We sell floor-care goods for the home and want a triangular robot vacuum cleaner with its own charging dock.
Our customers' main complaint about robot cleaners is the dust left in room corners.

1. Volume is 60,000 a year. It is a middle-priced product, so cost matters, but visible faces must look good.
2. The robot passes between chair legs 360 mm apart and under furniture 95 mm high. It is no longer than 310 mm.
3. It weighs at most 2.8 kg empty, for carrying in one hand.
4. The main brush cleans a path of at least 180 mm. On one side, dust is also swept out of a right-angled corner.
5. It holds 0.5 litre of dust (0.2 kg). The owner empties it from above without tools or spills.
6. It drives at 0.3 m/s or more and crosses sills of 15 mm.
7. The supply is rated 14.4 V and 54 W. It runs 40 minutes on a charge with everything on, and recharges within 3.5 hours.
8. The dock uses our stock adapter: 19 V, 1.8 A, 5.5 x 2.1 mm plug. It stands by a wall without being fixed. The robot finds it and connects by itself.
9. The robot finds its way round rooms and stops at stairs. It notices furniture at 5 N or less, from ahead or at either front corner.
10. It survives a foot on the middle of its top, 500 N.
11. A child's finger must not reach the fan, even with the dust container out. IEC 60335-2-2 applies. Noise is at most 80 dB(A).
12. The owner can change brushes and filter by hand, and batteries with a screwdriver.
13. We are plastics moulders with hand assembly lines. We have no paint shop, and we don't want tools with hand-loaded cores.

The designer's answer:

**What the brief comes down to**

1. Full of dust, the robot weighs 2.7 kg, or 26.5 N, about 13 N on each drive wheel.
2. A foot on the lid puts up to 250 N on each drive wheel. This sizes the wheel mountings.
3. All motors together draw 3.2 A: wheels 2 x 0.25, brush 1.1, side brush 0.1, and blower 1.5, to which the controller holds it. With 0.4 A for the electronics that is 3.6 A, or 52 W at 14.4 V. That is only 2 W below the rated 54 W, so the input must be measured.

**Getting into the corner and out again**

4. The wide side leads. With the narrow end in front the robot would be only about 160 mm wide at the brush, too little for one of 180 mm.
5. A side brush turns at the front right, 139 mm from the centre line, with tips at 60 mm radius. With the nose and the right flank against two walls, the corner is 54 mm from its axis, so the tips reach it.
6. The drive axle lies so that every point behind it is within 157 mm of its middle. A wall beside the robot is about 160 mm away or more. Once it has backed off the wall ahead, it can therefore turn on the spot out of the corner.
7. The main brush lies ahead of the wheels. Between the wheel modules, even at 360 mm overall width, about 195 mm is left. The brush's gearbox and bearing take 47 mm of that, which leaves 148 mm.
8. The bin fills the middle, between the swing arms. The blower sits behind it, and a battery pack lies in each rear flank.

**Wheels that follow a sill**

9. As the nose rides up a 15 mm sill, a rigid axle would lift 6 mm or more and lose grip. Each wheel therefore hangs on a 51.3 mm arm that drops 30 mm. A spring presses the tyre down with an estimated 7 N. That is less than the 13 N of weight, so on a flat floor the arms rest on their upper stops and ride height is fixed.
10. The gear case is the arm, and it pivots about the motor's axis, so the motor leads only twist.
11. Three spur stages give 55:1. The motor's 5,200 rpm becomes 95 rpm, or 0.35 m/s on a 70 mm tyre.
12. Climbing a 15 mm edge needs 13.2 N x 28.7 mm = 0.38 N m a wheel. The motor stalls at 24 mN m x 55 x 0.7 = 0.92 N m. At 0.45 N m the last gear's teeth carry 28 N, about 17 MPa over 7 mm of face.
13. The upper stop is a saddle right over the axle, on the line between two 2.9 mm screws. At 250 N the front screw carries the most. It takes 40% of the saddle's load, 100 N. The wheel also stands 12 mm outside the saddle, which levers the arm's outer seat up with 250 N x 12 / 28 = 107 N, right beside that screw. Together that is about 5 MPa of shear in the plastic round its thread. The 6 mm steel axle sees 250 N x 9 mm, or 106 MPa.

**Brush, air and dust**

14. The roll has 200 mm blades. Blades and tufts wind back toward the middle, so they sweep toward the throat. A 12 W motor through 7.9:1 gives 1,320 rpm and 0.07 N m. A 4.3 A limit caps a jam near 0.27 N m, which puts about 24 MPa on the drive gear's teeth.
15. The side brush is a bought 180 rpm gear motor with 0.04 N m, or 0.7 N at the tips. A hexagon drives the brush and a magnet holds it up.
16. The bin is a wedge leaning 4 degrees front and rear, so it squeezes both port seals as it drops in. A sliding fit would scrub them. A rubber flap closes the inlet while the bin is carried.
17. The blower is a bought 30 W brushless unit on rubber rings. Bars across its inlet leave slots of at most 4.8 mm. Air leaves through foam and two fields of holes in the rear shell.

**Sensing a touch from any side**

18. The bumper moves 4 mm back and its switches trip after 3.3 mm. Straight guides would jam on a flank blow, so its pegs run in V-shaped windows that turn a sideways push into a backward one.
19. The camera and two class 1 line lasers stand on a carrier of glass-filled PBT, not on the moving bumper. The lasers toe in 15 degrees, so their planes cross about 380 mm ahead.

**Parking and charging**

20. The drive wheels stand on the dock's 2 mm plate, so the robot's own weight holds the dock. Two sprung contacts meet 16 mm wide pads under the robot, which allows 7 mm of sideways error. Reflective strips behind the dock's tinted pane mark it for the lasers.
21. Four 2.5 Ah cells in two 7.2 V packs hold 36 Wh. Charging at 1.3 A takes 1.9 hours plus the final top-up.

**How the pieces are made**

- At 60,000 a year nearly all housings are injection moulded, with powered slides for side openings. Walls are drafted.
- Chassis and top frame: flame-retardant PC-ABS. Visible shells: white ABS, coloured through. Bumper: PC-ABS.
- Gear cases and rear fork: glass-filled nylon. Gears: acetal against nylon.
- Tyres, roll blades and pick-up lip: TPE moulded over their carriers, which saves fitting them by hand.
- Seals and dampers: die-cut foam and rubber.
- Axles and dock contacts: cold-headed. Charging pads: stamped.
- Bought: motors, blower, packs, bearings, pins, switches, optics, screws.

**Wiring**

- Leads from the rear run in clips along the bin well. The wheel motors' leads have slack at the pivots.
- Sockets on the main board differ in type or number of ways where a swapped plug would do harm.
- Leads to the top frame are long enough to plug in with it held 100 mm up.
- A slow 10 A fuse protects the battery line. Any key opens the motor supply without the controller.

**Order of assembly**

1. Build wheel modules, brush gearbox, optics carrier, bin, top frame with bumper, and dock as separate groups.
2. Into the chassis go pads, battery connectors, support wheels, side brush drive, wheel modules and their housings, then springs.
3. Add the roll housing, duct, blower, exhaust duct, main board, optics and bin.
4. Plug in and screw down the top frame, then slide on the rear shell.
5. Fit batteries, roll, roll cover and side brush.

For service, the bin lifts out under the lid, the roll cover unlatches, the side brush pulls off, and each battery hatch has two screws.

**Check against the brief**

The model doesn't yet have these changes called for below: infrared edge sensors, stronger suspension springs, deeper tread blocks, a nose fork of glass-filled nylon with thicker ears, and stronger hinge necks.

1. Volume: suits moulding. Cost: not costed. Looks: to be judged on first mouldings.
2. Size: met, about 325 x 281 x 85 mm against 360 x 310 x 95. Over the side brush's bristles, which bend, it is about 358 x 294 mm.
3. Mass: to be weighed; the budget is 2.5 kg. The dock adds about 0.4 kg.
4. Path: met, 200 mm of blade against 180. Corner: reached by 6 mm, pick-up to be tested.
5. Dust: met, about 0.55 litre ahead of the filter against 0.5. Spills: to be tested.
6. Speed: met, 0.35 m/s at 14.4 V against 0.3. Sills: to be tested, on rugs too. The bumper's foot clears 17 mm and the wheels' torque is enough. The small support rollers under nose and tail have their axles at most 10 mm up and alone would catch on a 15 mm edge, as a roller can't climb one above its axle. Ahead of each roller its fork therefore has a skid, which slopes down at 45 degrees from the underside and hands the edge over to the roller 4 mm or more below the axle. Grip is open. With the arms down the tyres press with 14 N and grip with about 11 N, while the nose's skid carries (26.5 - 14) x 129 / 180 = 9 N and, at a friction of 0.3, takes 9 x 1.3 / 0.7 = 17 N of push. The missing 6 N over 5 mm come to 0.03 J. At full speed the robot has 0.17 J, but from a standstill it may stick. The suspension springs must therefore press each tyre with 9 N there, for 14 N of grip against 11 N of push. The tyres may slip too: a square 15 mm edge asks them for a grip of 28.7 / 20 = 1.4, against rubber's 0.8, so deeper tread blocks must hook it.
7. Run time: not shown, as the sum is too close to the 40 minutes. With the blower at its full 2.1 A, motors and electronics would draw 4.2 A, which gives 36 minutes. The controller therefore holds the blower to 1.5 A: 3.6 A in all lasts 2.5 / 3.6 h = 42 minutes, at the cost of some suction. The 2 minutes to spare hang on the packs' real capacity, so a full run must be timed. If it falls short, 3 Ah cells of the same size are needed. Recharge: to be tested.
8. Dock: adapter met, 1.5 A of its 1.8 A. Finding it, and staying put as the robot drives on: to be tested.
9. Touch: to be tested. Springs of 0.4 mm wire would need 3.2 N from ahead. On a flank, friction in the V would raise this to about 4.9 N before the switch levers, so 5 N might be missed. The springs are therefore wound from 0.36 mm wire. Their force goes with its fourth power, so they need 3.2 x 0.9^4 = 2.1 N. That makes 2.1 x 4.9 / 3.2 = 3.2 N on a flank and leaves 1.8 N of push, or 1.8 x 3.2 / 4.9 = 1.2 N at the levers, 0.3 N for each of the four; whether this trips them and the bumper still returns is to be tested. Finding its way: not shown; mapping by camera and lasers must be tried in furnished rooms. Stairs: missed. Until a wheel drops and trips its switch, they rest on camera and lasers alone. A falling robot can hit someone, so infrared sensors under the nose must look for the edge and stop the wheels; where they find room and a clear view past the brushes is to be worked out.
10. Foot: wheel mountings hold by the sums (5 MPa against about 30 in PC-ABS, 106 against 200 or more in the axle), the lid is to be tested. The tail is a weak spot. A foot only 36 mm behind the axle puts 500 N x 36 / 129 = 140 N on the rear wheel and takes its fork's ears to 41 MPa, near the limit of ABS. Further back, ears of ABS might break. The rear fork is therefore moulded in the gear cases' glass-filled nylon, which bears over twice the stress, and so a foot 2 x 36 = 72 mm back; nearer the rear wheel it may still break. Its screws' hold is to be worked out. The nose fork has the same ears, still in ABS, and its roller is only 50.5 mm ahead of the axle. A foot 14 mm ahead puts the same 140 N on it, so it must change to that nylon too, with thicker ears.
11. Finger guard: slots of 4.8 mm at most, to be tested with the probe. No switch stops the blower when the bin is out; if the probe gets past the bars, one must be added. Standard and noise: to be tested.
12. Owner service: met, as told above; the filter lifts out once the bin's cover is unhooked.
13. Making: met, no paint and no loose cores.

Other trade-offs: the bumper cap is welded on, so a broken bezel means a new bumper. A hard push on the open lid, with the robot held fast, bends its hinge necks; this stays open, and the 3.5 mm necks must be made stronger.

design.py (build123d, millimetres) builds the pieces and their assembly, and ends with product, the parts list, where each made piece names the folder of its shop programs. Its other words: bodies: what moves as one, the first standing still; joins: how the copies of a body hold; joints: a tree, each at 0 in the pose drawn; stops: copies that meet at the end of a range; couples: gears, screws, belts and cables; followers: pushed along until they touch; rolls: how it runs on the floor; springs: their two ends; cables: drawn only; order: each copy with the way it comes from, and how far; show: about six seconds of the product at work; along: threaded on before the wire is fixed; bends: pressed aside as the other moves; limbs: a latch, tab or flap that bends as part of its piece; yearly: how many are made in a year; spec: the ratings, loads, sizes and flows of such a product; drives: what moves each axis; tools: tool points with their payload. Part 1 of 4:

FILE: design.py
"""Triangular robot vacuum cleaner on its charging dock. x to its right, y forward, z up; the origin lies on the floor under the drive axle."""

import functools
import math

from build123d import *


# Moulding and screws
WALL, FLOOR_WALL, SHELL_WALL, BIN_WALL, DOCK_WALL, DRAFT = 2.2, 3, 2.8, 2.5, 2.6, 0.7
PILOT_S, CLEAR_S, BOSS_S, HEAD_S = 1.7, 2.5, 5.2, 5.0  # for 2.2 tapping screws
PILOT_L, CLEAR_L, BOSS_L = 2.3, 3.3, 6.4  # for 2.9 tapping screws
SINK = 1.2  # counterbores in the underside
LEAD_IN = 0.4  # chamfer at the mouths of seats and bores

# Plans: the right-hand corners from nose to tail, the radii of the sides that lead to them, the corners' radii
BODY = (((132, 117), (162, 46), (46, -150)), (1100, 260, 350, 230), (32, 70, 40))
RIM = (((107, 84), (127, 37), (36, -132)), (600, 400, 420, 220), (8, 22, 8))
LID = (((85, 59), (103, 26), (33, -128)), (900, 300, 270, 200), (10, 25, 7))
TAIL_RIDGE = (((113, 91), (135, 39), (38, -135)), (600, 400, 420, 220), (14, 29, 11))
DISH = (((71, 43), (88, 18), (29, -120)), (900, 300, 290, 200), (9, 20, 6))
BULGE = ((120, 45, 10), (150, 47, 10), (165.5, 62, 12), (165.5, 108, 24), (120, 108, 10))

# Heights
BOTTOM, TUB_TOP, SKIRT, WIDEST, CREASE, TAIL_CREASE, HEIGHT = 11, 20.7, 21, 47, 67, 70, 85
FLOOR = BOTTOM + FLOOR_WALL
BARREL = 85  # radius of the flanks' crown
BULGE_TOP = 61
DECK, DECK_TOP, BAND, BAND_TOP, DISH_Z = 74.5, 76.5, 79.8, 81.8, 78.8
SHELL_END, BUMPER_END = 91, 100  # the gap runs at 45 degrees: |x| + y along its two sides
RAMP_Y = 111.8  # from here the underside rises to the nose at 45 degrees, to ride up sills
CAP_EDGE, RIM_LIP, RIDGE = 1.6, 83.2, 8.5  # the cap has a narrow edge over the crease, one flat facet up to the ridge, and an even land from there down to the lip
BAND_SCREWS = ((96, 74), (100.5, -25))
PANEL_END, PANEL_IN, SEAM_W, SEAM_DEEP = 94, 3.5, 0.6, 0.4  # seam round the band's key panel

# Exhaust holes: height, diameter, blind, first and last column; the columns are staggered
VENT_START, VENT_PITCH = 17, 4.8
VENT_FADE = {0: 0.4, 1: 0.55, 2: 0.7, 3: 0.85, 19: 0.55, 20: 0.42}
VENT_ROWS = ((82, 1.2, False, 4, 18), (80.6, 1.4, False, 3, 19), (79, 2.4, False, 2, 18), (77.2, 2.8, False, 1, 19), (75.2, 3.1, False, 0, 20),
             (73.1, 3.3, False, 1, 19), (71, 3.3, False, 0, 20), (68.9, 3.3, False, 1, 19), (66.8, 3.3, False, 0, 20), (64.7, 3.3, False, 1, 19),
             (62.6, 3.3, False, 0, 20), (60.4, 3.2, True, 1, 19), (58.2, 3.1, True, 2, 18), (56, 2.8, True, 1, 19), (53.8, 2.5, True, 2, 18),
             (51.6, 2.2, True, 3, 17), (49.6, 2, True, 2, 18))
SHELL_SCREWS = ((26, -137), (110, -55))
TAB = 4.4

# Lid
HINGE_Y, HINGE_Z, HINGE_D, LID_OPENS = -103.2, DECK, 4, 105  # the lid swings on two swan necks, whose pins lie under the rear panel
SWAN_X, SWAN_R, SWAN_T, SWAN_BACK, LUG_X, PIN_X = (46, 53), 14.4, 3.5, (1.3, 4.4), 43, 38.5
SEAM, SEAM_GAP, SEAM_SWEEP = HINGE_Y + SWAN_R, 1.1, 1.3  # the gap clears the swan necks; where it climbs the dish's sides the seam draws back a little
LID_PARTING, SKIRT_END = 78.4, -74
GRIP = ((-31.5, 67, 0), (-21.5, 49.6, 6), (0, 48, 140), (21.5, 49.6, 6), (31.5, 67, 0))
GRIP_FRAME, GRIP_PROUD, GRIP_FLOOR, GRIP_WALL = 2.4, 0.2, ((50, 76.2), (62, 80.4)), 1.4  # the floor dips toward the back, where a fingertip hooks under the frame
CATCH, CATCH_GAP, MAGNET_SEAT = (42, 51), 1, 6.05  # the 6 x 2 magnets of the catch and the side brush are bonded into their seats
PANEL_SCREWS, PANEL_PEG, CUP_D, BOSS_DEEP = ((37.5, -94),), (0, -116), 9, 7.2  # bosses of panel and band stand in cups of the top frame

# Bumper
TRAVEL = 4
GUIDES, GUIDE_D, GUIDE_Z, GUIDE_RIB = ((63, 100.5), (135, 40)), 5.4, 69.5, 11  # pegs in V-shaped windows, in sunk trays of the top frame
FEELERS = ((39.5, 100), (109, 88))  # front faces of the bumper switches
SWITCH_SIZE, BARB = (12.8, 6.5, 5.8), 0.5  # a microswitch's case, and the barbs that hold it
LEVER, LEVER_PIVOT, LEVER_TIP = 5.1, (-5.6, 0.8), 5.6  # a switch lever stands 5.1 off its case, trips at 1.8 and goes solid at 0.1
PUSHER, PUSHER_FOOT = 2 * TRAVEL + 1.8, DECK - 3  # wide enough to keep its lever over the whole side travel, and short enough to pass over the lasers
BUFFER_X, BUFFER_Y, BUFFER_LENGTH = 82, 89.4, 14  # return springs
BUMP_RIBS = ((20, 39), (72, 60))  # place and top of the ribs that land on the roll's hood
NOSE, BEZEL_BACK, BEZEL_RIM, BEZEL_FACE = 127, 107, 0.4, 1
CAMERA_FRAME = ((-29, 41, 5), (29, 41, 5), (36.5, 48, 5), (37.5, 68, 3), (27, 79, 4), (-27, 79, 4), (-37.5, 68, 3), (-36.5, 48, 5))
LASER_FRAME = ((87, 40.5, 4), (108, 49, 5), (111, 60, 8), (111.5, 68.5, 8), (106.5, 77, 3), (92, 77.5, 3), (81, 68.8, 5), (81.5, 49, 5))
CAMERA_LUGS, LASER_LUGS, BEZEL_LUG_Z, BEZEL_LUG_T = (-39.6, 39.6), (78.8, 113.4), (57, 63.5), 1.8  # each bezel's lugs lie between the bumper's wall and two fins of the cap
CAMERA_Z, LASER_X, LASER_Z, LASER_TOE = 67, 101, 68, 15
CAMERA_PANE, CAMERA_PANE_Y, CAMERA_PANE_Z = (49, 23), 113, 63.8
LASER_PANE, LASER_PANE_AT = (13, 14.6), (99.7, 66.3)

# Drive wheels
PLATE = 2  # the dock's plate, on which the wheels stand
WHEEL_D, WHEEL_W, TRACK = 70, 16, 232
AXLE_Z, GUARD_R = PLATE + WHEEL_D / 2, WHEEL_D / 2 + 1.6
STAGES = ((0.5, 12, 44), (0.5, 12, 54), (0.8, 12, 40))  # module, pinion, wheel: 55 to 1
SHIFT = 0.35
GEAR_HUB_D, FIRST_SEAT = 7.7, 2.7  # the gears' hubs overhang their seats, so that their gates run free
SHAFTS = [sum(m * (a + b) / 2 for m, a, b in STAGES[:k]) for k in range(4)]
ARM, ARM_RISE, ARM_SWING = SHAFTS[3], 8, 35
PIVOT_Y, PIVOT_Z = ARM * math.cos(math.radians(ARM_RISE)), AXLE_Z - ARM * math.sin(math.radians(ARM_RISE))
ARM_X, ARM_DEEP = 84, 19.5
ARM_ENDS = ((0, 0, 14), (ARM, 0, 19.6))
ARM_SCREWS = ((-8.2, 0), (ARM + 17, 14.3), (ARM + 17, -14.3))
MOTOR_PITCH, MOTOR_D, MOTOR_SHAFT = 17, 24.4, 7.5  # size 370 can motor
COLLAR_D, TRUNNION_D, STOP_ARM, STOP_D, LUG = 27.8, 8, 24, 5, 32
INNER_CHEEK, OUTER_CHEEK = (80.6, 83.6), (108.2, 111.6)
WHEEL_WELL = ((83.6, -26, 2), (106.6, -26, 2), (106.6, -36.8, 2), (125.2, -36.8, 4), (125.2, 42, 2), (106.6, 42, 0), (106.6, 45, 0), (83.6, 45, 0))
WELL_WALL = 2
HOUSING_SCREW, LOAD_SCREWS, HOUSING_EAR = (78.6, 10), ((118, 50), (95, -33.2)), 3
COLLAR_Z = (6.5, 7.7)  # the axle's collar, between the inner bearing and the gear
ANCHOR_NECK, ANCHOR_Y, ROOF = 8.8, -22, 61
SPRING_X, ANCHOR_Z = ARM_X + ANCHOR_NECK, ROOF - 2 + ANCHOR_NECK
DROP_X, DROP_Y, DROP_Z = 85.3, 28, 60.6  # face of the drop switch, which the spring's lug presses at the end of the swing

# Brush roll
ROLL_Y, ROLL_Z, ROLL_D, ROLL_LENGTH, ROLL_END = 87, 21.8, 38, 210, 5  # off the dock its tips reach 0.5 into the floor
CORE_HALF, CORE_FLATS, CORE_BORE, CORE_SOCKET = ROLL_LENGTH / 2 - ROLL_END, 18, 13, (13.2, 7.5)  # a twisted square tube, with a hexagon socket in each end
ROLL_TWIST, BLADE_ROOT, TUFT_SEAT, TIE_D = 40, 10.2, 11.2, 26.6  # blades and tufts wind back from both ends to the middle, so that they sweep toward the throat
ROLL_TUFTS, ROLL_TUFT_D, ROLL_TUFT_DEEP = 14, 2, 3.2  # places in each half of a row
ROLL_LANE = 8  # half the width of the two lanes without tufts, through which the dock's mounds pass
HOOD_R, HOOD_X, NEST_R, NEST_X = 21.9, 111.2, 12, 122
CAP_X, CAP_LENGTH, SADDLE, ROLL_PLAY = 106, 9.6, (109.4, 112.2), 3.7
ROLL_STAGES = ((0.7, 15, 51), (0.7, 12, 28))  # 7.9 to 1
ROLL_SHAFTS = [sum(m * (a + b) / 2 for m, a, b in ROLL_STAGES[:k]) for k in range(3)]
ROLL_LEAN, GEARBOX_X, GEARBOX_DEEP = 20, -106, 17
GEARBOX = ((0, 0, 13), (ROLL_SHAFTS[1], 0, 20.9), (ROLL_SHAFTS[2], 0, 12.8))
GEARBOX_SCREWS = ((-9, 0), (8, 18.4), (12, -19.8))
RELIEF_D, RELIEF_DEEP = 13, 0.6  # in the gearbox cover, over the pinion's end and its gate
ROLL_MOTOR_PITCH, ROLL_MOTOR_D, ROLL_MOTOR_SHAFT = 16, 27.7, 15.6  # size 385 can motor
GEARBOX_FEET, FOOT_Z, FOOT_REACH = ((-129.5, 74), (-129.5, 90)), 21, 8.8
HOOD_SCREWS = ((43.5, 58.5), (-43.5, 58.5), (116.5, 69), (116.5, 105))
SOLE = ((-105.7, 62.6, 2), (111.6, 62.6, 2), (111.6, 73, 1), (123.8, 73, 2), (123.8, 101, 2), (111.6, 101, 1), (111.6, 110.9, 4), (-105.7, 110.9, 2))
LATCHES = ((18, 62.6, 180), (-18, 62.6, 180), (60, 110.9, 0), (-60, 110.9, 0), (123.8, ROLL_Y, -90))
SOLE_TOP, LATCH_Z = BOTTOM + WALL, 20.4
LIP_Y, LIP_Z, LIP_T, LIP_STUD_Y, LIP_STUD_D = 67.6, 4.3, 1.2, 65.2, 1.6
LIP_STUDS = range(-96, 97, 24)
HAIR_GUARD_D, RUNNER_Z, RUNNER_R = 24, 8, 85  # two runners shield the roll's ends; off the dock they clear the floor by 4.6, and the side brush passes under
BUSH_D, BUSH_LENGTH = 4, 10  # in the cluster gear

# Side brush
BRUSH_AT, BRUSH_R, TUFTS, TUFT_D, TUFT_DIP, TUFT_Z = (139, 79), 60, 10, 2.4, 18, 8.2
BRUSH_TURN = 11
HUB_D, BRUSH_LIFT = 24, 3  # the hub runs in a pocket of the floor, and clears the ground by 4
BRUSH_EARS, BRUSH_EAR_R, BRUSH_SEAT = (0, 120, 240), 16.3, 19
COUPLING_BORE, CRUSH_BORE, CRUSH_RIB_D, CRUSH_RIBS = 3.94, 3.75, 1, (60, 180, 300)  # crush ribs keep the coupling tight on its shaft when the nylon is damp

# Bin and air path
BIN = ((-72, -66, 18), (72, -66, 18), (72, 32, 8), (-72, 32, 8))
BIN_Z, BIN_TOP, BIN_LEAN = 15.2, 73, 4
BIN_MID, COVER_Z, HOOK_Z, HOOK_W, FLAP_T = (BIN[0][1] + BIN[2][1]) / 2, BIN_TOP + 1, BIN_TOP - 9, 24, 0.5
PORT_W, PORT_H, PORT_WALL, SEAL = 64, 17, 3, 2.1
INLET_Z, OUTLET_Z = 35, 31
FILTER_W, FILTER_H, FILTER_T, FILTER_Y, FILTER_GAP = 96, 52.5, 12, -52.5, 2.5
FAN_AT, FAN_Z, FAN_R, FAN_EYE, FAN_EAR_Z = (0, -105), 44.6, 32, 30, 63
FAN_SCREWS, DAMPER, SPIGOT_D = ((36, -84), (44, -113)), 1.2, 4.2  # each ear lies between two rubber rings, squeezed from 1.5
DUCT_TOP, DUCT_BACK, DUCT_FOOT = FAN_Z - SEAL, -126, 24
GUARD_BARS, GUARD_BAR, GUARD_TOP = (-9, -3, 3, 9), 1.4, DUCT_TOP - 1.3  # finger guard under the fan's eye, with slots of 4.6
OUTLET_W, OUTLET_Y, OUTLET_FOOT, FAN_TOP = 40, FAN_AT[1] - FAN_R - 1, FAN_Z + 6, 66
EXHAUST, EXHAUST_WALL, EXHAUST_PEG = ((21, -132.6), (31, -121), (46, -119.2), (51, -114)), 1.7, (0, -8)  # the exhaust duct's back, from the blower's outlet to the battery bay
EXHAUST_END, SUMP_W = (19.2, -2.5), 54  # its end on the bay's roof, and its lower floor behind the outlet

BAY_BEARING, BAY_IN, BAY_LENGTH, BAY_WIDTH, BAY_TOP = 130, 22.5, 71, 20.4, 55
PACK, PACK_PLAY, PACK_NOTCH = (70, 19, 37.5), 0.7, (31, 3)  # a pack, its play at each end under the bay's roof, and the corner of the notch that keys it
HATCH_HALF, HATCH_TOP, HATCH_SCREW = 39, 17, 41.5
SOCKET_X, SOCKET_EAR, SOCKET_SEAT = 27, 8.2, BAY_TOP + 4.6
CASTOR_Y, CASTOR_D, CASTOR_EAR, CASTOR_SEAT = -129, 20, 14.5, 19
ROLLER_Y, ROLLER_D, ROLLER_Z, ROLLER_SEAT = 50.5, 12, 10.3, 18  # the nose roller, 1.5 above the floor, takes the nose when the robot nods
POSTS, POST_TOP = ((129, 52), (90, -46), (50, -77)), 66
FLANK_WALLS, FLANK_RIBS, FLANK_IN, FLANK_TOP = ((100, 200, -9, 56), (-200, -100, -9, 82)), (4, 20, 36), 11.3, 68
MAIN_AT, MAIN_SIZE, MAIN_HOLES = (10, 63, 50), (132, 48), ((-38, -19.5), (18, -19.5), (-61.5, 19.5), (61.5, 19.5))
VISION_AT, VISION_SIZE, VISION_HOLES = (0, 71, 64.5), (68, 30), ((-30, -11), (30, -11), (-30, 11), (30, 11))
KEYS_AT, KEYS_SIZE, KEYS_HOLES = (0, 76, DECK_TOP), (176, 17), ((-65, 0), (-24, 0), (24, 0), (65, 0))
MAIN_PLUGS = {"left battery": (-57, -18.5), "left drop": (-46, -19.5), "speaker": (-29, -19.5), "charge": (-10, -19.5), "vision": (4, -19.5), "right drop": (26, -19.5),
              "fan": (40.5, -18.5), "right battery": (57, -18.5), "left wheel": (-61.5, -5), "right wheel": (61.5, -5), "roll": (-60.5, 9.5), "side brush": (61.5, 10.5),
              "left bumper": (-51.5, 19.5), "right bumper": (51, 19.5), "keys": (35, 19.5)}
VISION_PLUGS = {"main": (-8, -11.8), "camera": (-6, 11), "left laser": (-22, 11.8), "right laser": (22, 11.8), "antenna": (19, 1)}
KEYS, KEY_Y, KEY_PAD = {"HOME": 72, "SPOT": 58, "START": -52, "ECO": -72}, -1, 6
DIGITS, DIGIT_Y, SEGMENT, MASK_PEGS, MASK_HOLE = (-14.2, -5.6, 5.6, 14.2), 2.2, (2.6, 2.2), ((19.6, 4.5), (-19.6, 4.5)), 1.6  # the clock display under the band
KEYS_PLUGS, DOCK_PLUGS = {"main": (43, -4.4)}, {"contacts": (18.5, -6), "jack": (-10, -8.4)}
HARNESS_X, CLIPS_Y, CLIP_Z = 78.6, (-40, -4), 66
UPRIGHT_PLUGS = {"PH": (2, 8), "XH": (2.5, 9.8), "VH": (3.96, 16.5)}  # JST series: pitch, and height when mated
SIDE_PLUGS = {"SH": (1, 1.5, 3.6), "XH": (2.5, 3.3, 8)}  # pitch, height of the leads, and how far the plug ends from the socket's middle
MICRO_FIT_HIGH, SLACK_AT, SLACK_R = 17.3, ((57, 61.5), (-46, 57)), 8  # the spare length of the top frame's leads lies in two coils
CARRIER_Z, CARRIER_Y, CARRIER_SCREWS, CARRIER_DOWELS = 59, 95, ((-60, 95), (22, 95), (80, 95)), ((-80, 95), (60, 95))
CARRIER_HOLE, CARRIER_SLOT = 3.1, 1  # the right dowel stands in a round hole; the left dowel and screw stand in slots along x, this much longer than wide
CAMERA_EAR, CAMERA_DOWEL, LASER_EAR, LASER_DOWEL, LASER_LENGTH, OPTICS_DOWEL_D = 12, 5, 7, 2.5, 10, 1.5
SPEAKER_D, SPEAKER_AT, ANTENNA_AT = 20, (-10.5, 8.8), (2, 5.6)
PAD_X, PAD_W, PAD_FROM, PAD_TO, PAD_T, PAD_TAB, PAD_BLANK = 40, 16, -10, 40.5, 0.38, 4, 6.75

# Dock
CONTACT_Y, CONTACT_D, CONTACT_LIFT, CONTACT_TRAVEL = 2, 12, 1, 1.2  # the robot holds the contacts 1 mm down, with 1.2 to spare
DOCK_PLATE = ((-136, -86, 22), (140, -86, 26), (166, -8, 40), (203, 22, 30), (200, 84, 30), (150, 126, 30), (68, 128, 4), (66, 152, 3), (-66, 152, 3), (-68, 128, 4), (-143, 124, 22), (-153, 10, 300))
DOCK_FRONT = ((-165, 97, 0), (-149, 129, 14), (0, 133, 900), (149, 129, 14), (165, 97, 0))
DOCK_BACK = ((180, 97, 0), (164, 152, 26), (-164, 152, 26), (-180, 97, 0))
DOCK_FACE = ((-181, 11, 1), (-130, 17, 60), (130, 17, 60), (181, 11, 1), (181, 85, 2), (150, 89.5, 60), (0, 91, 2000), (-150, 89.5, 60), (-181, 85, 2))
PLATE_UNDER, HUMP, MOUND, NECK, NECK_W, NECK_Y = 0.3, 4.2, 6.8, 17, 128, 142.5
CONTACT_FOOT, CONTACT_SEAT, CONTACT_TIP = MOUND - CONTACT_LIFT - 2.1, 7.4, BOTTOM - PAD_T
DOCK_SCREW_X, DOCK_RIBS, PLUG_HOLE = 45, (-135, -55, 55, 135), 10  # the hole in the neck passes the contacts' JST XH plug
PANE_SCREWS, PANE_SEAT = ((120, 66), (66, 50)), 145  # from the back of the wall into bosses of the pane
DOCK_EDGE = 1.5  # blend along the top of the wall
DOCK_FEET = ((120, -68), (-120, -68), (125, 106), (-125, 106))
DOCK_BOARD_AT, DOCK_BOARD_SIZE, DOCK_BOARD_HOLES = (-102, 145.8, 37), (50, 32), ((-20, 11), (20, 11))
JACK = (DOCK_BOARD_AT[0] + DOCK_PLUGS["jack"][0], DOCK_BOARD_AT[1] - 8.1)
REFLECTOR_Z = (40, 70)

FRONT = Plane(origin=(0, 0, 0), x_dir=(1, 0, 0), z_dir=(0, -1, 0))  # sketches in x and z; heights on it are -y
SIDE = Plane.YZ  # sketches in y and z; heights on it are x
SUB, KEEP = Mode.SUBTRACT, Mode.INTERSECT


def both(points):
    """Right-hand places with their left-hand twins."""
    return [(side * p[0], *p[1:]) for p in points for side in (1, -1)]


def polar(r, angle, about=(0, 0)):
    return about[0] + r * math.cos(math.radians(angle)), about[1] + r * math.sin(math.radians(angle))


def upward(face):
    return face if face.normal_at().Z > 0 else -face


def outline(*corners):
    """A polygon through (x, y) or (x, y, corner radius)."""
    face = upward(Face(Wire.make_polygon([c[:2] for c in corners])))
    for c in corners:
        if len(c) > 2 and c[2]:
            face = face.fillet_2d(c[2], [face.vertices().sort_by_distance(c[:2])[0]])
    return upward(face)


def span(x0, x1, y0, y1, r=0):
    return outline((x0, y0, r), (x1, y0, r), (x1, y1, r), (x0, y1, r))


def oblong(w, h, r=0, at=(0, 0)):
    return span(at[0] - w / 2, at[0] + w / 2, at[1] - h / 2, at[1] + h / 2, r)


def disc(d, at=(0, 0)):
    return Face(Wire.make_circle(d / 2, Plane((at[0], at[1], 0))))


def hexagon(flats):
    return outline(*[polar(flats / math.sqrt(3), 60 * k) for k in range(6)])


def belt(*circles):
    """The taut outline round circles (x, y, r) that stand in a row."""
    ring = list(circles) + list(circles[-2:0:-1])
    ways = [math.degrees(math.atan2(b[1] - a[1], b[0] - a[0]) - math.acos((a[2] - b[2]) / math.dist(a[:2], b[:2]))) for a, b in zip(ring, ring[1:] + ring[:1])]
    edges = []
    for k, (c, nxt) in enumerate(zip(ring, ring[1:] + ring[:1])):
        start, sweep_angle = ways[k - 1], (ways[k] - ways[k - 1]) % 360
        edges.append(Edge.make_three_point_arc(*[polar(c[2], start + sweep_angle * f, c) for f in (0, 0.5, 1)]))
        edges.append(Edge.make_line(polar(c[2], ways[k], c), polar(nxt[2], ways[k], nxt)))
    return upward(Face(Wire(edges)))


def grown(face, by):
    """An outline of lines and arcs, offset."""
    if not by:
        return face
    edges = face.outer_wire().offset_2d(by, kind=Kind.INTERSECTION).edges()
    straight = lambda e: ((e @ 0 + e @ 1) / 2 - e @ 0.5).length < 1e-6
    return upward(Face(Wire([Edge.make_line(e @ 0, e @ 1) if straight(e) else Edge.make_three_point_arc(e @ 0, e @ 0.5, e @ 1) for e in edges])))


@functools.cache
def shield(plan, grow=0):
    """A plan of arcs with rounded corners, symmetric about the centre line."""
    corners, sides, rounds = plan
    points = corners + tuple((-x, y) for x, y in corners[::-1])
    with BuildSketch() as sketch:
        with BuildLine():
            for k, radius in enumerate(sides + sides[-2:0:-1]):
                RadiusArc(points[k - 1], points[k], radius)
        make_face()
        for point, radius in zip(points, rounds + rounds[::-1]):
            fillet(sketch.vertices().sort_by_distance(point)[0], radius)
    return grown(upward(sketch.sketch.face()), grow)


def rise(face, start, end, draft=DRAFT, on=Plane.XY):
    """A sketch extruded from one height to another, narrowing by the draft."""
    way = Vector(0, 0, end - start)
    solid = Solid.extrude(Pos(0, 0, start) * face, way)
    if draft:
        sides = [f for f in solid.faces() if abs(f.normal_at().Z) < 0.5]
        solid = solid.draft(sides, Plane((0, 0, start), z_dir=way), draft)
    return on.location * solid


def slab(face, start, end, on=Plane.XY):
    return rise(face, start, end, 0, on)


def block(x0, x1, y0, y1, z0, z1):
    return slab(span(min(x0, x1), max(x0, x1), min(y0, y1), max(y0, y1)), z0, z1)


def peg(at, d, start, end, draft=DRAFT, on=Plane.XY):
    """A round boss or cored hole, d across where it starts."""
    plane = Plane((at[0], at[1], start), x_dir=(1, 0, 0), z_dir=(0, 0, end - start))
    length = abs(end - start)
    return on.location * (Solid.make_cone(d / 2, d / 2 - length * math.tan(math.radians(draft)), length, plane) if draft else Solid.make_cylinder(d / 2, length, plane))


def hole(at, d, start, end, on=Plane.XY):
    return peg(at, d, start, end, 0, on)


def lead_in(at, d, mouth, way, size=LEAD_IN):
    """The chamfer at the mouth of a bore that runs up (1) or down (-1) from there."""
    return Solid.make_cone(d / 2 + size + 0.05, d / 2 - 0.1, size + 0.15, Plane((at[0], at[1], mouth - 0.05 * way), x_dir=(1, 0, 0), z_dir=(0, 0, way)))


def turned(*points):
    """A section of (radius, height) revolved about z."""
    return Solid.revolve(Face(Wire.make_polygon([(r, 0, z) for r, z in points])), 360, Axis.Z)


def lofted(*levels, on=Plane.XY):
    """A ruled loft through (sketch, height) pairs."""
    return on.location * Solid.make_loft([(Pos(0, 0, z) * face).outer_wire() for face, z in levels], ruled=True)


def swept(plan, *profile):
    """A side profile run round a plan, and closed above and below. Points are (inset, height); [mid, end] is an arc."""
    faces = []
    for edge in plan.outer_wire().edges():
        start, along = edge @ 0, edge % 0
        out = Vector(along.Y, -along.X, 0)
        if plan.is_inside(edge @ 0.5 + Vector((edge % 0.5).Y, -(edge % 0.5).X, 0) * 0.2):
            out = -out
        place, last = lambda q: start - out * q[0] + Vector(0, 0, q[1]), profile[0]
        for step in profile[1:]:
            curve = Edge.make_three_point_arc(place(last), place(step[0]), place(step[1])) if isinstance(step, list) else Edge.make_line(place(last), place(step))
            if isinstance(step, list) and curve.radius > BARREL - 10:
                curve = Edge.make_bezier(curve @ 0, (curve @ 0.5) * 2 - (curve @ 0 + curve @ 1) / 2, curve @ 1)
            last = step[1] if isinstance(step, list) else step
            if edge.geom_type == GeomType.LINE:
                faces.append(Face.extrude(curve, edge @ 1 - start))
            else:
                faces.append(Face.revolve(curve, math.degrees(edge.length / edge.radius), Axis(edge.arc_center, (start - edge.arc_center).cross(along))))
    rims = Shell(faces).edges()
    lids = [Face(Wire([e for e in rims if abs((e @ 0.5).Z - z) < 1e-6])) for z in (profile[0][1], last[1])]
    return Solid(Shell(faces + lids)).fix()


def vault(x0, x1, y, z, r, foot):
    """A half-round tunnel along x on straight legs, drafted upward."""
    lean = math.radians(DRAFT)
    spring = (r * math.cos(lean), r * math.sin(lean))
    base = spring[0] + (z + spring[1] - foot) * math.tan(lean)
    arc = Edge.make_three_point_arc((y + spring[0], z + spring[1]), (y, z + r), (y - spring[0], z + spring[1]))
    legs = Wire.make_polygon([arc @ 1, (y - base, foot), (y + base, foot), arc @ 0], close=False)
    return slab(upward(Face(Wire([arc, *legs.edges()]))), x0 - 1, x1 + 1, SIDE) & rise(span(x0, x1, y - 2 * r, y + 2 * r), foot, z + r + 1)


def cradle(y, z, d, x0, x1, way):
    """A half-round seat along x that opens up (1) or down (-1), with a flared mouth."""
    r, flare = d / 2, math.radians(8)
    lip = (r * math.cos(flare), -way * r * math.sin(flare))
    mouth = lip[0] + (abs(lip[1]) + 1) * math.tan(flare)
    arc = Edge.make_three_point_arc((y + lip[0], z + lip[1]), (y, z - way * r), (y - lip[0], z + lip[1]))
    sides = Wire.make_polygon([arc @ 1, (y - mouth, z + way), (y + mouth, z + way), arc @ 0], close=False)
    return slab(upward(Face(Wire([arc, *sides.edges()]))), x0, x1, SIDE)


def teeth(module, count, shift, gap=False):
    """Involute spur teeth, 20 degrees; a tooth points along +x, or a gap along -x."""
    pitch, angle = module * count / 2, math.radians(20)
    base, tip, root = pitch * math.cos(angle), pitch + module * (1 + shift), pitch - module * (1.25 - shift)
    involute = lambda r: math.tan(math.acos(min(1, base / r))) - math.acos(min(1, base / r))
    half = lambda r: math.degrees((math.pi / 2 + 2 * shift * math.tan(angle) - 0.08) / count + involute(pitch) - involute(r))
    low = max(root, base)
    flank, edges, step = (low, low + 0.42 * (tip - low), tip), [], 360 / count
    for k in range(count):
        mid = k * step + (180 + step / 2 if gap else 0)
        for side in (-1, 1):
            edges.append(Edge.make_three_point_arc(*[polar(r, mid + side * half(r)) for r in flank]))
            if low > root:
                edges.append(Edge.make_line(polar(root, mid + side * half(low)), polar(low, mid + side * half(low))))
        edges.append(Edge.make_line(polar(tip, mid - half(tip)), polar(tip, mid + half(tip))))
        edges.append(Edge.make_line(polar(root, mid + half(low)), polar(root, mid + step - half(low))))
    return upward(Face(Wire(edges)))


def mirrored(solids):
    """Right-hand features with their left-hand twins."""
    return [*solids, *[s.mirror(Plane.YZ) for s in solids]]


def crown(z):
    """How far the flank lies inside the plan at a height."""
    return BARREL - math.sqrt(BARREL ** 2 - (z - WIDEST) ** 2)


def flank(top, inset=0):
    return (crown(SKIRT) + inset, SKIRT), [(inset, WIDEST), (crown(top) + inset, top)]


@functools.cache
def tail_skin(inset=0):
    """The barrel flank, and on it the shell's facet, which runs on past the ridge."""
    crease, top = TAIL_CREASE - 0.4 * inset, HEIGHT + 1 - 1.7 * inset
    facet = lofted((shield(BODY, -crown(crease) - inset), crease), (shield(TAIL_RIDGE, 0.42 * inset), top), (shield(RIM, -2), top + 0.25 + 0.46 * inset))
    return swept(shield(BODY), (crown(SKIRT) + inset + 1, SKIRT - 3), *flank(crease, inset)) + facet


@functools.cache
def nose_skin(inset=0):
    """The barrel flank, and on it the cap's facet, which runs on 1 past the ridge."""
    edge, top = crown(CREASE) + 0.04 + inset, (shield(RIM, RIDGE - 1.2 + 0.72 * inset), HEIGHT + 1 - 1.95 * inset)
    foot = CREASE + CAP_EDGE - 0.55 * inset
    return swept(shield(BODY), *flank(CREASE, inset), (edge, foot)) + lofted((shield(BODY, -edge), foot), top)


@functools.cache
def tub(inset=0):
    """The chassis' dished underside, with the ramp under the nose and the lobe under the side brush drive."""
    top = TUB_TOP + bool(inset)
    main = swept(shield(BODY), (9 + 0.5 * inset, BOTTOM + inset), [(5.6 + 0.95 * inset, 15 + 0.4 * inset), (4 + inset, top)])
    foot = RAMP_Y - 1.1 * inset
    main -= slab(outline((foot - 2, BOTTOM - 2), (foot + 30, BOTTOM - 2), (foot + 30, BOTTOM + 30)), -150, 150, SIDE)
    return main + swept(outline(*BULGE), (5.5 + 0.5 * inset, BOTTOM + inset), [(2.4 + 0.95 * inset, 15 + 0.4 * inset), (1 + inset, top)])


def ahead_of(end):
    """The plan of all that lies ahead of a side of the bumper gap."""
    return outline((-200, end - 200), (-60, end - 60), (60, end - 60), (200, end - 200), (200, 200), (-200, 200))


@functools.cache
def rim_opening(wider=0):
    """The opening over the band, and the land that rises from its lip to the ridge."""
    return swept(shield(RIM), (0, DECK), (-0.1 - wider, RIM_LIP), (-1.5 * RIDGE - wider, HEIGHT + (HEIGHT - RIM_LIP) / 2), (-1.6 * RIDGE - wider, HEIGHT + 20))


def bay_place(side):
    """The middle of a battery bay: x along the flank, y inward."""
    arc = next(e for e in shield(BODY).edges() if abs(e.radius - BODY[1][2]) < 0.1 and (e @ 0.5).X > 0)
    x, y = polar(arc.radius - BAY_IN, 90 - BAY_BEARING, tuple(arc.arc_center))
    return Location((side * x, y, 0), side * (180 - BAY_BEARING))


def arm_place(side):
    """A swing arm: origin on its pivot at the motor's face, x toward the axle, z outward."""
    y, z = polar(1, 180 - ARM_RISE)
    return Plane((side * ARM_X, PIVOT_Y, PIVOT_Z), x_dir=(0, y, z), z_dir=(side, 0, 0)).location


def gearbox_place():
    """The roll's gearbox: origin on the motor's face, x toward the roll's axis, z outward."""
    y, z = polar(ROLL_SHAFTS[2], 90 + ROLL_LEAN)
    return Plane((GEARBOX_X, ROLL_Y + y, ROLL_Z + z), x_dir=(0, -y, -z), z_dir=(-1, 0, 0)).location


def port_place(inlet):
    """A port of the bin, on its leaning wall: z points out of the bin."""
    way, z = (1, INLET_Z) if inlet else (-1, OUTLET_Z)
    y = BIN[2 if inlet else 0][1] - way * (BIN_TOP - z) * math.tan(math.radians(BIN_LEAN))
    along, down = polar(1, BIN_LEAN)
    return Plane((0, y, z), x_dir=(1, 0, 0), z_dir=(0, way * along, -down))


def hook_places():
    """The bin cover's two hooks: origin on the bin's edge, y outward."""
    return [Location((0, BIN[2][1], 0)), Location((0, BIN[0][1], 0), 180)]


def pack_place(side):
    """A battery pack in its bay, contacts toward the nose: the left one is turned end for end."""
    return bay_place(side) * Rot(0, 0, 90 - 90 * side)


def socket_place(side):
    """The connector in a bay's roof, against which the pack's contacts lie."""
    return pack_place(side) * Pos(SOCKET_X, 0)


def stop_z(swing):
    return PIVOT_Z + STOP_ARM * math.sin(math.radians(ARM_RISE - swing))


# ---------------------------------------------------------------- body

def hatch_plan(gap):
    """A battery hatch in its bay's frame."""
    half, ear, back = HATCH_HALF + gap, HATCH_SCREW + 4 + gap, BAY_WIDTH / 2 + 1 + gap
    return outline((-half, -30), (half, -30), (half, -5 - gap, 1), (ear, -5 - gap, 2), (ear, 5 + gap, 2), (half, 5 + gap, 1), (half, back, 2),
                   (-half, back, 2), (-half, 5 + gap, 1), (-ear, 5 + gap, 2), (-ear, -5 - gap, 2), (-half, -5 - gap, 1))


def hatch_cut(gap):
    """What a hatch takes of the chassis: its patch of floor, and the edge up to the hatch's top."""
    edge = span(-HATCH_HALF - gap, HATCH_HALF + gap, -30, -BAY_WIDTH / 2 - 3)
    return slab(hatch_plan(gap), BOTTOM - 1, FLOOR) + rise(edge, FLOOR, HATCH_TOP + gap, 1.5)


def bay_room():
    """A rib at the contacts' end stands in the pack's notch, so that the pack goes in one way only."""
    length = PACK[0] + 2 * PACK_PLAY + 2 * (BAY_TOP - 1 - BOTTOM) * math.tan(math.radians(DRAFT))
    key = rise(span(PACK_NOTCH[0] + 0.8, length, PACK_NOTCH[1] + 0.6, PACK_NOTCH[1] + 2.8), BAY_TOP - 1, FLOOR + 1, 0.55)
    return rise(oblong(length, BAY_WIDTH + 0.4, 2), BOTTOM - 1, BAY_TOP - 2) - key


def chassis_uprights():
    """Bin well, wheel wells, battery bays and the walls behind the bumper, as they stand on the floor."""
    well = rise(grown(outline(*BIN), 4.1), FLOOR - 1, DECK, 0.55) - rise(grown(outline(*BIN), 1.5), DECK + 1, FLOOR - 2, 0.55)
    notch = PORT_W / 2 + PORT_WALL + 1.6
    well -= [rise(span(-notch, notch, 25, 45), DECK + 1, INLET_Z - 12.4), rise(span(-notch, notch, -80, -60), DECK + 1, OUTLET_Z - 12)]
    ring = rise(grown(outline(*WHEEL_WELL), WELL_WALL), FLOOR - 1, PIVOT_Z) - rise(span(INNER_CHEEK[1], 110, 43.8, 50), FLOOR - 2, PIVOT_Z + 1, -DRAFT)
    cheeks = [rise(span(*INNER_CHEEK, 18, 62), FLOOR - 1, PIVOT_Z), rise(span(*OUTER_CHEEK, 43, 59), FLOOR - 1, PIVOT_Z)]
    bay = bay_place(1) * rise(oblong(BAY_LENGTH + 5.2, BAY_WIDTH + 5.2, 4), FLOOR - 1, BAY_TOP)
    wall = rise(shield(BODY, -FLANK_IN), FLOOR - 1, FLANK_TOP, 0.55) - rise(shield(BODY, -FLANK_IN - 2), FLANK_TOP + 1, FLOOR - 2, 0.55)
    walls = [wall & rise(span(*ends), FLOOR - 2, DECK) for ends in FLANK_WALLS]
    ribs = [rise(span(126, 160, y - 0.9, y + 0.9), FLOOR - 1, PIVOT_Z - 4) & slab(shield(BODY, -FLANK_IN - 1.4), FLOOR - 2, DECK) for y in FLANK_RIBS]
    return [well, *walls, *mirrored([ring, *cheeks, bay, *ribs])]

def make_chassis():
    hatch_screws = [tuple((bay_place(s) * Pos(t * HATCH_SCREW, 0)).position)[:2] for s in (1, -1) for t in (1, -1)]
    brush_screws = [polar(BRUSH_EAR_R, a, BRUSH_AT) for a in BRUSH_EARS]
    front_fan, rear_fan = both(FAN_SCREWS[:1]), both(FAN_SCREWS[1:])
    bosses = [*[(p, PIVOT_Z) for p in both([HOUSING_SCREW])], *[(p, BRUSH_SEAT + BRUSH_LIFT) for p in brush_screws], *[(p, FOOT_Z) for p in GEARBOX_FEET],
              *[(p, seat) for y, seat in ((CASTOR_Y, CASTOR_SEAT), (ROLLER_Y, ROLLER_SEAT)) for p in both([(CASTOR_EAR, y)])]]
    with BuildPart() as part:
        add(tub())
        add(tub(FLOOR_WALL), mode=SUB)
        add(chassis_uprights())
        # screw bosses, posts for the top frame and the fan
        add([peg(p, BOSS_S + 0.3, FLOOR - 1, top) for p, top in bosses] + [peg(p, BOSS_L + 0.6, FLOOR - 1, PIVOT_Z) for p in both(LOAD_SCREWS)])
        add([peg(BRUSH_AT, HUB_D + 5.2, FLOOR - 1, FLOOR + BRUSH_LIFT), *mirrored([bay_place(1) * peg(EXHAUST_PEG, 3, BAY_TOP - 1, BAY_TOP + 3, 2)])])
        add([bay_place(s) * boss for s in (1, -1) for t in (1, -1)
             for boss in (peg((t * HATCH_SCREW, 0), BOSS_S + 0.4, FLOOR - 1, FLOOR + 7), rise(oblong(3.6, 1.8, 0, (t * (HATCH_SCREW - 3), 0)), FLOOR - 1, FLOOR + 6.5))])
        add([peg(p, 8.6, FLOOR - 1, SKIRT) for p in both(SHELL_SCREWS)])
        add([peg(p, 11.4, FLOOR - 1, POST_TOP) for p in both(POSTS)])
        add([peg(p, 8, foot, FAN_EAR_Z - DAMPER) for places, foot in ((front_fan, FLOOR - 1), (rear_fan, BAY_TOP - 1)) for p in places])
        add([peg(p, SPIGOT_D, FAN_EAR_Z - 2, FAN_EAR_Z + 2 + DAMPER) for p in front_fan + rear_fan])
        add([socket_place(s) * peg((0, t * SOCKET_EAR), BOSS_S, BAY_TOP - 1, SOCKET_SEAT) for s in (1, -1) for t in (1, -1)])
        add(mirrored([rise(span(74.6, INNER_CHEEK[1] - 1, HOUSING_SCREW[1] - 2.9, HOUSING_SCREW[1] + 2.9), FLOOR - 1, PIVOT_Z),
                      rise(span(POSTS[2][0] - 2.6, POSTS[2][0] + 2.6, POSTS[2][1], BIN[0][1] - 2.6), FLOOR - 1, POST_TOP - 2, 0.55)]))  # ties to the bin well
        # rails under the bin, saddle and stops for the duct, catches for the roll cover
        add(mirrored([rise(oblong(1.6, 70, 0, (54, -15)), FLOOR - 1, BIN_Z), rise(oblong(1.8, 8, 0, (16, -109.4)), FLOOR - 1, DUCT_FOOT),
                      rise(span(18.4, 26, DUCT_BACK - 2.4, DUCT_BACK - 0.1), FLOOR - 1, DUCT_TOP - 6), rise(span(26.4, 32, -111, -108.8), FLOOR - 1, DUCT_TOP - 6)]))
        add([Location((x, y, 0), turn) * rise(span(-6, 6, 0.3, 2.1), FLOOR - 1, LATCH_Z) for x, y, turn in LATCHES])
        # openings: wheels, roll, gearbox, rear wheel, nose roller, side brush, batteries
        add(mirrored([rise(outline(*WHEEL_WELL), BOTTOM - 1, PIVOT_Z + 1, -DRAFT), slab(span(INNER_CHEEK[1], 106.6, 40, 54), BOTTOM - 1, FLOOR + 0.1)]), mode=SUB)
        add([slab(grown(outline(*SOLE), 0.3), BOTTOM - 1, FLOOR + 0.1), block(GEARBOX_X - GEARBOX_DEEP - 2.6, GEARBOX_X + 1, ROLL_Y - 13, ROLL_Y + 11.2, BOTTOM - 1, FLOOR + 0.1),
             *[slab(span(-9.3, 9.3, y - d / 2 - 3.8, y + skid_toe(d, axle) + 0.6, 1), BOTTOM - 1, FLOOR + 0.1)
               for y, d, axle in ((CASTOR_Y, CASTOR_D, CASTOR_D / 2), (ROLLER_Y, ROLLER_D, ROLLER_Z))],
             peg(BRUSH_AT, HUB_D + 1.5, BOTTOM - 1, BOTTOM + BRUSH_LIFT), hole(BRUSH_AT, 12.4, BOTTOM - 1, FLOOR + BRUSH_LIFT + 1)], mode=SUB)
        add([cut for s in (1, -1) for cut in (pack_place(s) * bay_room(), bay_place(s) * hatch_cut(0.25))], mode=SUB)
        add([socket_place(s) * cut for s in (1, -1)
             for cut in (block(-3.2, 3.2, -5.2, 5.2, BAY_TOP - 3, BAY_TOP + 1), *[hole((0, t * SOCKET_EAR), PILOT_S, BAY_TOP - 0.9, SOCKET_SEAT + 1) for t in (1, -1)])], mode=SUB)
        # seats of the swing arms, and their lower stops
        add(mirrored([cradle(PIVOT_Y, PIVOT_Z, COLLAR_D + 0.4, 77, ARM_X + 1, 1), cradle(PIVOT_Y, PIVOT_Z, TRUNNION_D + 0.4, 106, 113, 1),
                      rise(span(78, 85, 22.5, 33.5), PIVOT_Z + 1, stop_z(ARM_SWING) - STOP_D / 2)]), mode=SUB)
        # cored holes
        add([peg(p, 3, BOTTOM - 1, PIVOT_Z - 9.5) for p in both([HOUSING_SCREW, *LOAD_SCREWS])] + [hole(p, PILOT_L, PIVOT_Z - 7.5, PIVOT_Z + 1) for p in both(LOAD_SCREWS)], mode=SUB)
        add([hole(p, PILOT_S, top - 6, top + 1) for p, top in bosses] + [hole(p, PILOT_S, FLOOR - 1, FLOOR + 8) for p in hatch_screws]
            + [hole(p, PILOT_S, FAN_EAR_Z - 6, FAN_EAR_Z + 4) for p in front_fan + rear_fan] + [peg(p, 5, BOTTOM - 1, FAN_EAR_Z - 8) for p in front_fan], mode=SUB)
        add([peg(p, 8, BOTTOM - 1, POST_TOP - 2) for p in both(POSTS)] + [peg(p, HEAD_S + 0.2, BOTTOM - 1, SKIRT - 2) for p in both(SHELL_SCREWS)]
            + [hole(p, HEAD_S, BOTTOM - 1, BOTTOM + SINK) for p in HOOD_SCREWS], mode=SUB)
        add([hole(p, CLEAR_L, POST_TOP - 3, POST_TOP + 1) for p in both(POSTS)] + [hole(p, CLEAR_S, BOTTOM, SKIRT + 1) for p in both(SHELL_SCREWS)]
            + [hole(p, CLEAR_S, BOTTOM, FLOOR + 1) for p in HOOD_SCREWS], mode=SUB)
        # slots for the charging pads' tabs
        add([slab(oblong(PAD_TAB + 0.4, 1.2, 0, p), BOTTOM - 1, FLOOR + 0.1) for p in both([(PAD_X, PAD_TO - 0.2), (PAD_X, PAD_FROM + 0.2)])], mode=SUB)
    return part.part


def make_battery_hatch():
    shell = tub() - tub(FLOOR_WALL)
    with BuildPart() as part:
        add(bay_place(1).inverse() * shell)
        add(hatch_cut(0), mode=KEEP)
        add([hole((t * HATCH_SCREW, 0), d, BOTTOM - 1, top) for t in (1, -1) for d, top in ((HEAD_S, BOTTOM + SINK), (CLEAR_S, FLOOR + 1))], mode=SUB)
    return part.part


def vents(stock=0):
    """The right-hand field of exhaust holes, all but the lowest rows along the slide's way; the highest and the lowest rows are only dimples."""
    arcs, way, cuts = [e for e in shield(BODY).edges().sort_by(Axis.Y) if (e @ 0.5).X > -1][:3], Vector(1, -1, 0).normalized(), []
    arcs, ridge = [Edge.make_three_point_arc(*sorted([e @ 0, e @ 0.5, e @ 1], key=lambda p: p.X)) for e in arcs], shield(TAIL_RIDGE).outer_wire()
    for z, size, blind, first, last in VENT_ROWS:
        for column in range(first, last + 1, 2):
            run, k = arcs[0].length / 2 + VENT_START + column * VENT_PITCH, 0
            while run > arcs[k].length:
                run, k = run - arcs[k].length, k + 1
            point, along = arcs[k] @ (run / arcs[k].length), arcs[k] % (run / arcs[k].length)
            out = Vector(along.Y, -along.X, 0)
            reach = max(0, z - TAIL_CREASE) / (HEIGHT + 1 - TAIL_CREASE)
            inset = crown(min(z, TAIL_CREASE)) * (1 - reach) + reach * ridge.distance_to(point)
            spot, d = point - out * inset + Vector(0, 0, z), max(round(size * VENT_FADE.get(column, 1), 1), 1.6 if blind else 1.2) - 2 * stock
            if blind:
                cuts.append(Solid.make_cone(d / 2 - 0.6, d / 2 + 0.4, 1.1, Plane(spot - out * 0.66, z_dir=out)))
            else:
                deep = 12 if z < BAND_TOP - 2 else 1.8
                cuts.append(Solid.make_cone(d / 2 - deep / 75, d / 2 + 0.08, deep + 6, Plane(spot - way * deep, x_dir=(0, 0, 1), z_dir=way)))
    return cuts


def shell_tab(at):
    """A screw tab that reaches in from the shell's foot, drafted along the core's way."""
    side = slab(outline((-4.6, SKIRT), (18, SKIRT), (18, SKIRT + TAB + 0.1), (-4.6, SKIRT + TAB - 0.15)), 6, -6, FRONT)
    return Location((*at, 0), -45) * (side & slab(belt((0, 0, 4), (20, 0, 4.6)), SKIRT - 1, SKIRT + 6))


def shell_plan():
    """What the shell covers: its two ends lean a degree off the gap, for draft."""
    return outline((-200, -200), (200, -200), (200, SHELL_END - 202), (60, SHELL_END - 58), (-60, SHELL_END - 58), (-200, SHELL_END - 202))


def make_rear_shell(stock=0):
    with BuildPart() as part:
        add(tail_skin(-stock))
        add(slab(grown(shell_plan(), stock), SKIRT, HEIGHT + 2), mode=KEEP)
        add([tail_skin(SHELL_WALL + stock), rim_opening()], mode=SUB)
        add(mirrored([shell_tab(p) & tail_skin(SHELL_WALL / 2) for p in SHELL_SCREWS]))
        add([hole(p, PILOT_S, SKIRT - 1, SKIRT + 6) for p in both(SHELL_SCREWS)], mode=SUB)
        add(mirrored(vents(stock)), mode=SUB)
    return part.part


def foam_plan():
    return outline((-150, -200), (150, -200), (150, -140), (70, -72), (-70, -72), (-150, -140))


def make_exhaust_foam():
    with BuildPart() as part:
        add(tail_skin(SHELL_WALL))
        add(rise(foam_plan(), BAY_TOP + 2, DECK + 1.4, 2), mode=KEEP)
        add(swept(shield(BODY), (8.4, BAY_TOP), (11, TAIL_CREASE - 2), (19.6, DECK + 0.4), (19.8, DECK + 4)), mode=SUB)
    return part.part


def exhaust_plan():
    """All that lies behind the exhaust duct's back and its two end walls."""
    end = [tuple((bay_place(1) * Pos(EXHAUST_END[0], y)).position)[:2] for y in (EXHAUST_END[1], -40)]
    right = [*[(*p, 3) for p in (*EXHAUST, end[0])], (*end[1], 0), (end[1][0], -180, 0)]
    return outline(*right, *[(-x, y, r) for x, y, r in right[::-1]])


def outlet_notch():
    return rise(span(-OUTLET_W / 2 - 0.3, OUTLET_W / 2 + 0.3, OUTLET_Y - 0.2, FAN_AT[1]), FAN_TOP + 0.3, OUTLET_FOOT - 1, -0.55)


def sump_plan(inset=0):
    return (grown(exhaust_plan(), -inset) & span(inset - SUMP_W / 2, SUMP_W / 2 - inset, -170, -100)).face()


def make_exhaust_duct():
    """A trough from the blower's outlet along both fields of holes; the deck closes it above and the shell outside, so all air leaves through the foam."""
    floor, tail = BAY_TOP + EXHAUST_WALL, shield(BODY, -crown(BAY_TOP) - SHELL_WALL - 0.2)
    with BuildPart() as part:
        add(rise(exhaust_plan(), BAY_TOP, DECK, 0.55))
        add(tail_skin(SHELL_WALL + 0.25), mode=KEEP)
        add(rise(sump_plan(), BAY_TOP, OUTLET_FOOT) & rise(tail, BAY_TOP, OUTLET_FOOT - 1))
        add([rise(grown(exhaust_plan(), -EXHAUST_WALL), DECK + 1, floor, 0.55), rise(sump_plan(EXHAUST_WALL + 0.6), floor + 1, OUTLET_FOOT + 1.5), outlet_notch()], mode=SUB)
        add(mirrored([bay_place(1) * hole(EXHAUST_PEG, 3.2, BAY_TOP - 1, floor + 1)]), mode=SUB)
    return part.part


def bezel_seat(frame, side=1, gap=0):
    """The opening in which a bezel sits; it narrows toward the face."""
    return rise(grown(outline(*[(side * x, z, r) for x, z, r in frame]), gap + 0.2), -BEZEL_BACK + 10, -NOSE, 0.55, FRONT)


def bezel_seats():
    return [bezel_seat(CAMERA_FRAME), bezel_seat(LASER_FRAME), bezel_seat(LASER_FRAME, -1)]


def bumper_reach():
    return rise(ahead_of(BUMPER_END), SKIRT - 1, HEIGHT + 1)


@functools.cache
def bumper_room(inset=0):
    """Inside the bumper; its upper part is straight so that the core draws out."""
    return swept(shield(BODY), (6.3 + inset, SKIRT - 1), (4.4 + inset, 31), (3.95 + inset, CREASE + 1))


def bulge_room(grow=0):
    return swept(outline(*BULGE), (2.3 - grow, SKIRT - 1), (2.75 - grow, BULGE_TOP - 8), (8 - grow, BULGE_TOP - WALL + grow))


def tail_relief(grow=0):
    """Inside the foot of the bumper's tail, so that it clears the wheel well over the whole side travel."""
    x, y = WHEEL_WELL[3][:2]
    return rise(span(x, x + WELL_WALL + TRAVEL + grow, y - 2 * TRAVEL, y + 4 * TRAVEL), SKIRT - 1, SKIRT + 10, -DRAFT)


def bump_rib(x, top):
    """At the end of the travel its foot lands on the roll's hood, which takes the blow below the weld."""
    back = ROLL_Y + HOOD_R + TRAVEL
    side = outline((back, SKIRT), (NOSE, SKIRT), (NOSE, top), (back + 8, top), (back + 0.15, SKIRT + 10))
    return slab(side, x - 2, x + 2, SIDE) & rise(span(x - 1.1, x + 1.1, ROLL_Y, NOSE + 2), SKIRT - 1, top + 1, 0.55)


def make_bumper():
    with BuildPart() as part:
        add(swept(shield(BODY), *flank(CREASE)))
        add(swept(outline(*BULGE), (0.7, SKIRT), (0, WIDEST), [(1.2, BULGE_TOP - 6), (7.5, BULGE_TOP)]))
        add(bumper_reach(), mode=KEEP)
        add([bumper_room(), bulge_room(), *mirrored([tail_relief()])], mode=SUB)
        add(mirrored([bump_rib(x, top) & nose_skin(2) for x, top in BUMP_RIBS]))
        add(bezel_seats(), mode=SUB)
    return part.part


def bezel_fin(x):
    """It comes down behind a bezel's lug as the cap goes on."""
    ahead = block(x - 2, x + 2, 0, NOSE, 0, CREASE - 2.4) - bumper_room(BEZEL_LUG_T + 0.15)
    wall = (bumper_room() & block(x - 0.1, x + 0.1, 0, NOSE, CREASE - 1, CREASE)).bounding_box().max.Y
    return rise(span(x - 1.1, x + 1.1, wall - 7.5, wall - 0.3), HEIGHT, BEZEL_LUG_Z[0] + 1, 0.55) - ahead


def make_bumper_cap():
    """Its lip is a shear joint: 0.25 of it melts into the bumper's wall over 2.4 of depth; it is drawn as welded."""
    lip = swept(shield(BODY), (4.0, CREASE - 2.4), (3.96, CREASE + 0.6), (5.2, CREASE + 2.2)) - swept(shield(BODY), (5.2, CREASE - 3), (5.5, CREASE + 4))
    seat_y, tray = BUFFER_Y + BUFFER_LENGTH, GUIDE_Z + 2.15
    inside = [peg(p, BOSS_L + 0.3, HEIGHT, tray) for p in GUIDES] + [peg(p, GUIDE_D, tray + 1, GUIDE_Z - 0.25) for p in GUIDES]
    inside += [rise(oblong(1.7, GUIDE_RIB, 0, p), HEIGHT, tray) for p in GUIDES]  # these bridge the guide windows
    inside += [rise(span(x + LEVER_TIP - w / 2, x + LEVER_TIP + w / 2, y + LEVER - 0.15 + back, y + LEVER + front), HEIGHT, PUSHER_FOOT)
               for x, y in FEELERS for w, back, front in ((PUSHER, 0, 1.7), (1.8, 1, 12))]
    inside += [rise(span(BUFFER_X - 5.2, BUFFER_X + 5.2, seat_y - 0.1, seat_y + 1.7), HEIGHT, DECK - 4)]
    inside += [rise(span(BUFFER_X + s * 4.3 - 0.9, BUFFER_X + s * 4.3 + 0.9, seat_y - 2.5, seat_y + 1), HEIGHT, DECK - 4) for s in (1, -1)]
    inside += [bezel_fin(x) for x in (CAMERA_LUGS[1], *LASER_LUGS)]
    with BuildPart() as part:
        add(nose_skin())
        add(block(-200, 200, -200, 200, CREASE, HEIGHT + 2), mode=KEEP)
        add(nose_skin(2), mode=SUB)
        add([lip, *mirrored([feature & nose_skin(1) for feature in inside])])
        add(bumper_reach(), mode=KEEP)
        add([rim_opening(), *bezel_seats()], mode=SUB)
        add([peg(p, PILOT_L + 0.1, GUIDE_Z - 1, HEIGHT, 0.55) & nose_skin(2.2) for p in both(GUIDES)], mode=SUB)
    return part.part


def bezel_front(frame, rim):
    """A bezel's face stands a step above its rim."""
    return nose_skin(-BEZEL_RIM) + (nose_skin(-BEZEL_FACE) & bezel_seat(frame, gap=-rim))


def bezel_lugs(frame, places):
    """They reach out sideways behind the bumper's wall."""
    (left, right), (low, high) = places, BEZEL_LUG_Z
    bars = [rise(span(x0, x1, low, high), -NOSE, -BEZEL_BACK + 4, 0.55, FRONT) for x0, x1 in ((left - 1.8, left + 5), (right - 5, right + 1.8))]
    room = bumper_room(0.05) + (bezel_seat(frame, gap=-0.08) & nose_skin(1))
    return [(bar & room) - bumper_room(BEZEL_LUG_T + 0.05) for bar in bars]


def camera_openings():
    """The mouth, the window's seat and the eye."""
    return oblong(57, 30, 4, (0, 62.4)), oblong(*CAMERA_PANE, 3, (0, CAMERA_PANE_Z)), oblong(20, 13, 3, (0, CAMERA_Z))


def make_camera_bezel():
    mouth, pane, eye = camera_openings()
    with BuildPart() as part:
        add(bezel_seat(CAMERA_FRAME, gap=-0.08))
        add(nose_skin(2.2), mode=SUB)
        add(lofted((grown(mouth, 1.4), -NOSE), (grown(pane, 2), -CAMERA_PANE_Y + 1.8), (grown(eye, 3), -BEZEL_BACK), on=FRONT))
        add(bezel_front(CAMERA_FRAME, 1.8), mode=KEEP)
        add(bezel_lugs(CAMERA_FRAME, CAMERA_LUGS))
        add([lofted((mouth, -NOSE), (pane, -CAMERA_PANE_Y), on=FRONT), lofted((grown(pane, -1.6), -CAMERA_PANE_Y - 0.1), (eye, -BEZEL_BACK - 1.2), on=FRONT),
             rise(eye, -BEZEL_BACK - 1.2, -BEZEL_BACK + 1, 2, FRONT)], mode=SUB)
    return part.part


def make_camera_window():
    with BuildPart() as part:
        extrude(grown(oblong(*CAMERA_PANE, 3), -0.2), 1)
    return part.part


def laser_funnel(wall=0):
    mouth = outline((85, 43.5, 2), (108, 53, 2), (106.5, 75.5, 2), (93, 76, 2), (84, 66, 2))
    eye = outline((95, 60, 1), (105, 62, 1), (104.4, 72.6, 1), (97, 72.6, 1), (94.5, 68, 1))
    return lofted((grown(mouth, wall), -NOSE + 4), (grown(eye, 1.25 * wall), -BEZEL_BACK + 0.4), on=FRONT)


def make_laser_bezel(side=1):
    with BuildPart() as part:
        add(bezel_seat(LASER_FRAME, gap=-0.08))
        add(nose_skin(2.2), mode=SUB)
        add(laser_funnel(1.5) & rise(grown(outline(*LASER_FRAME), -0.2), -NOSE, -BEZEL_BACK + 10, 1, FRONT))
        add(nose_skin(-BEZEL_FACE), mode=KEEP)
        add(bezel_lugs(LASER_FRAME, LASER_LUGS))
        add([laser_funnel(), rise(grown(oblong(*LASER_PANE, 2, LASER_PANE_AT), 0.3), -BEZEL_BACK + 10, -BEZEL_BACK + 0.4, 1, FRONT)], mode=SUB)
        if side < 0:
            mirror(about=Plane.YZ, mode=Mode.REPLACE)
    return part.part


def make_right_laser_bezel():
    return make_laser_bezel(1)


def make_left_laser_bezel():
    return make_laser_bezel(-1)


def make_laser_window():
    with BuildPart() as part:
        extrude(oblong(*LASER_PANE, 2), 1)
    return part.part


@functools.cache
def dish(drop=0):
    return lofted((shield(DISH), DISH_Z - drop), (shield(LID, -1), BAND_TOP - drop), (shield(LID, -0.9), HEIGHT))


@functools.cache
def dished_top():
    """Lid and rear panel before the seam parts them."""
    under = rise(shield(LID, -1.6), DECK_TOP - 1, BAND_TOP - 2) - dish(2)
    skirt = rise(shield(LID), LID_PARTING, BAND_TOP) + slab(shield(LID), DECK_TOP, LID_PARTING)
    return skirt - dish() - under
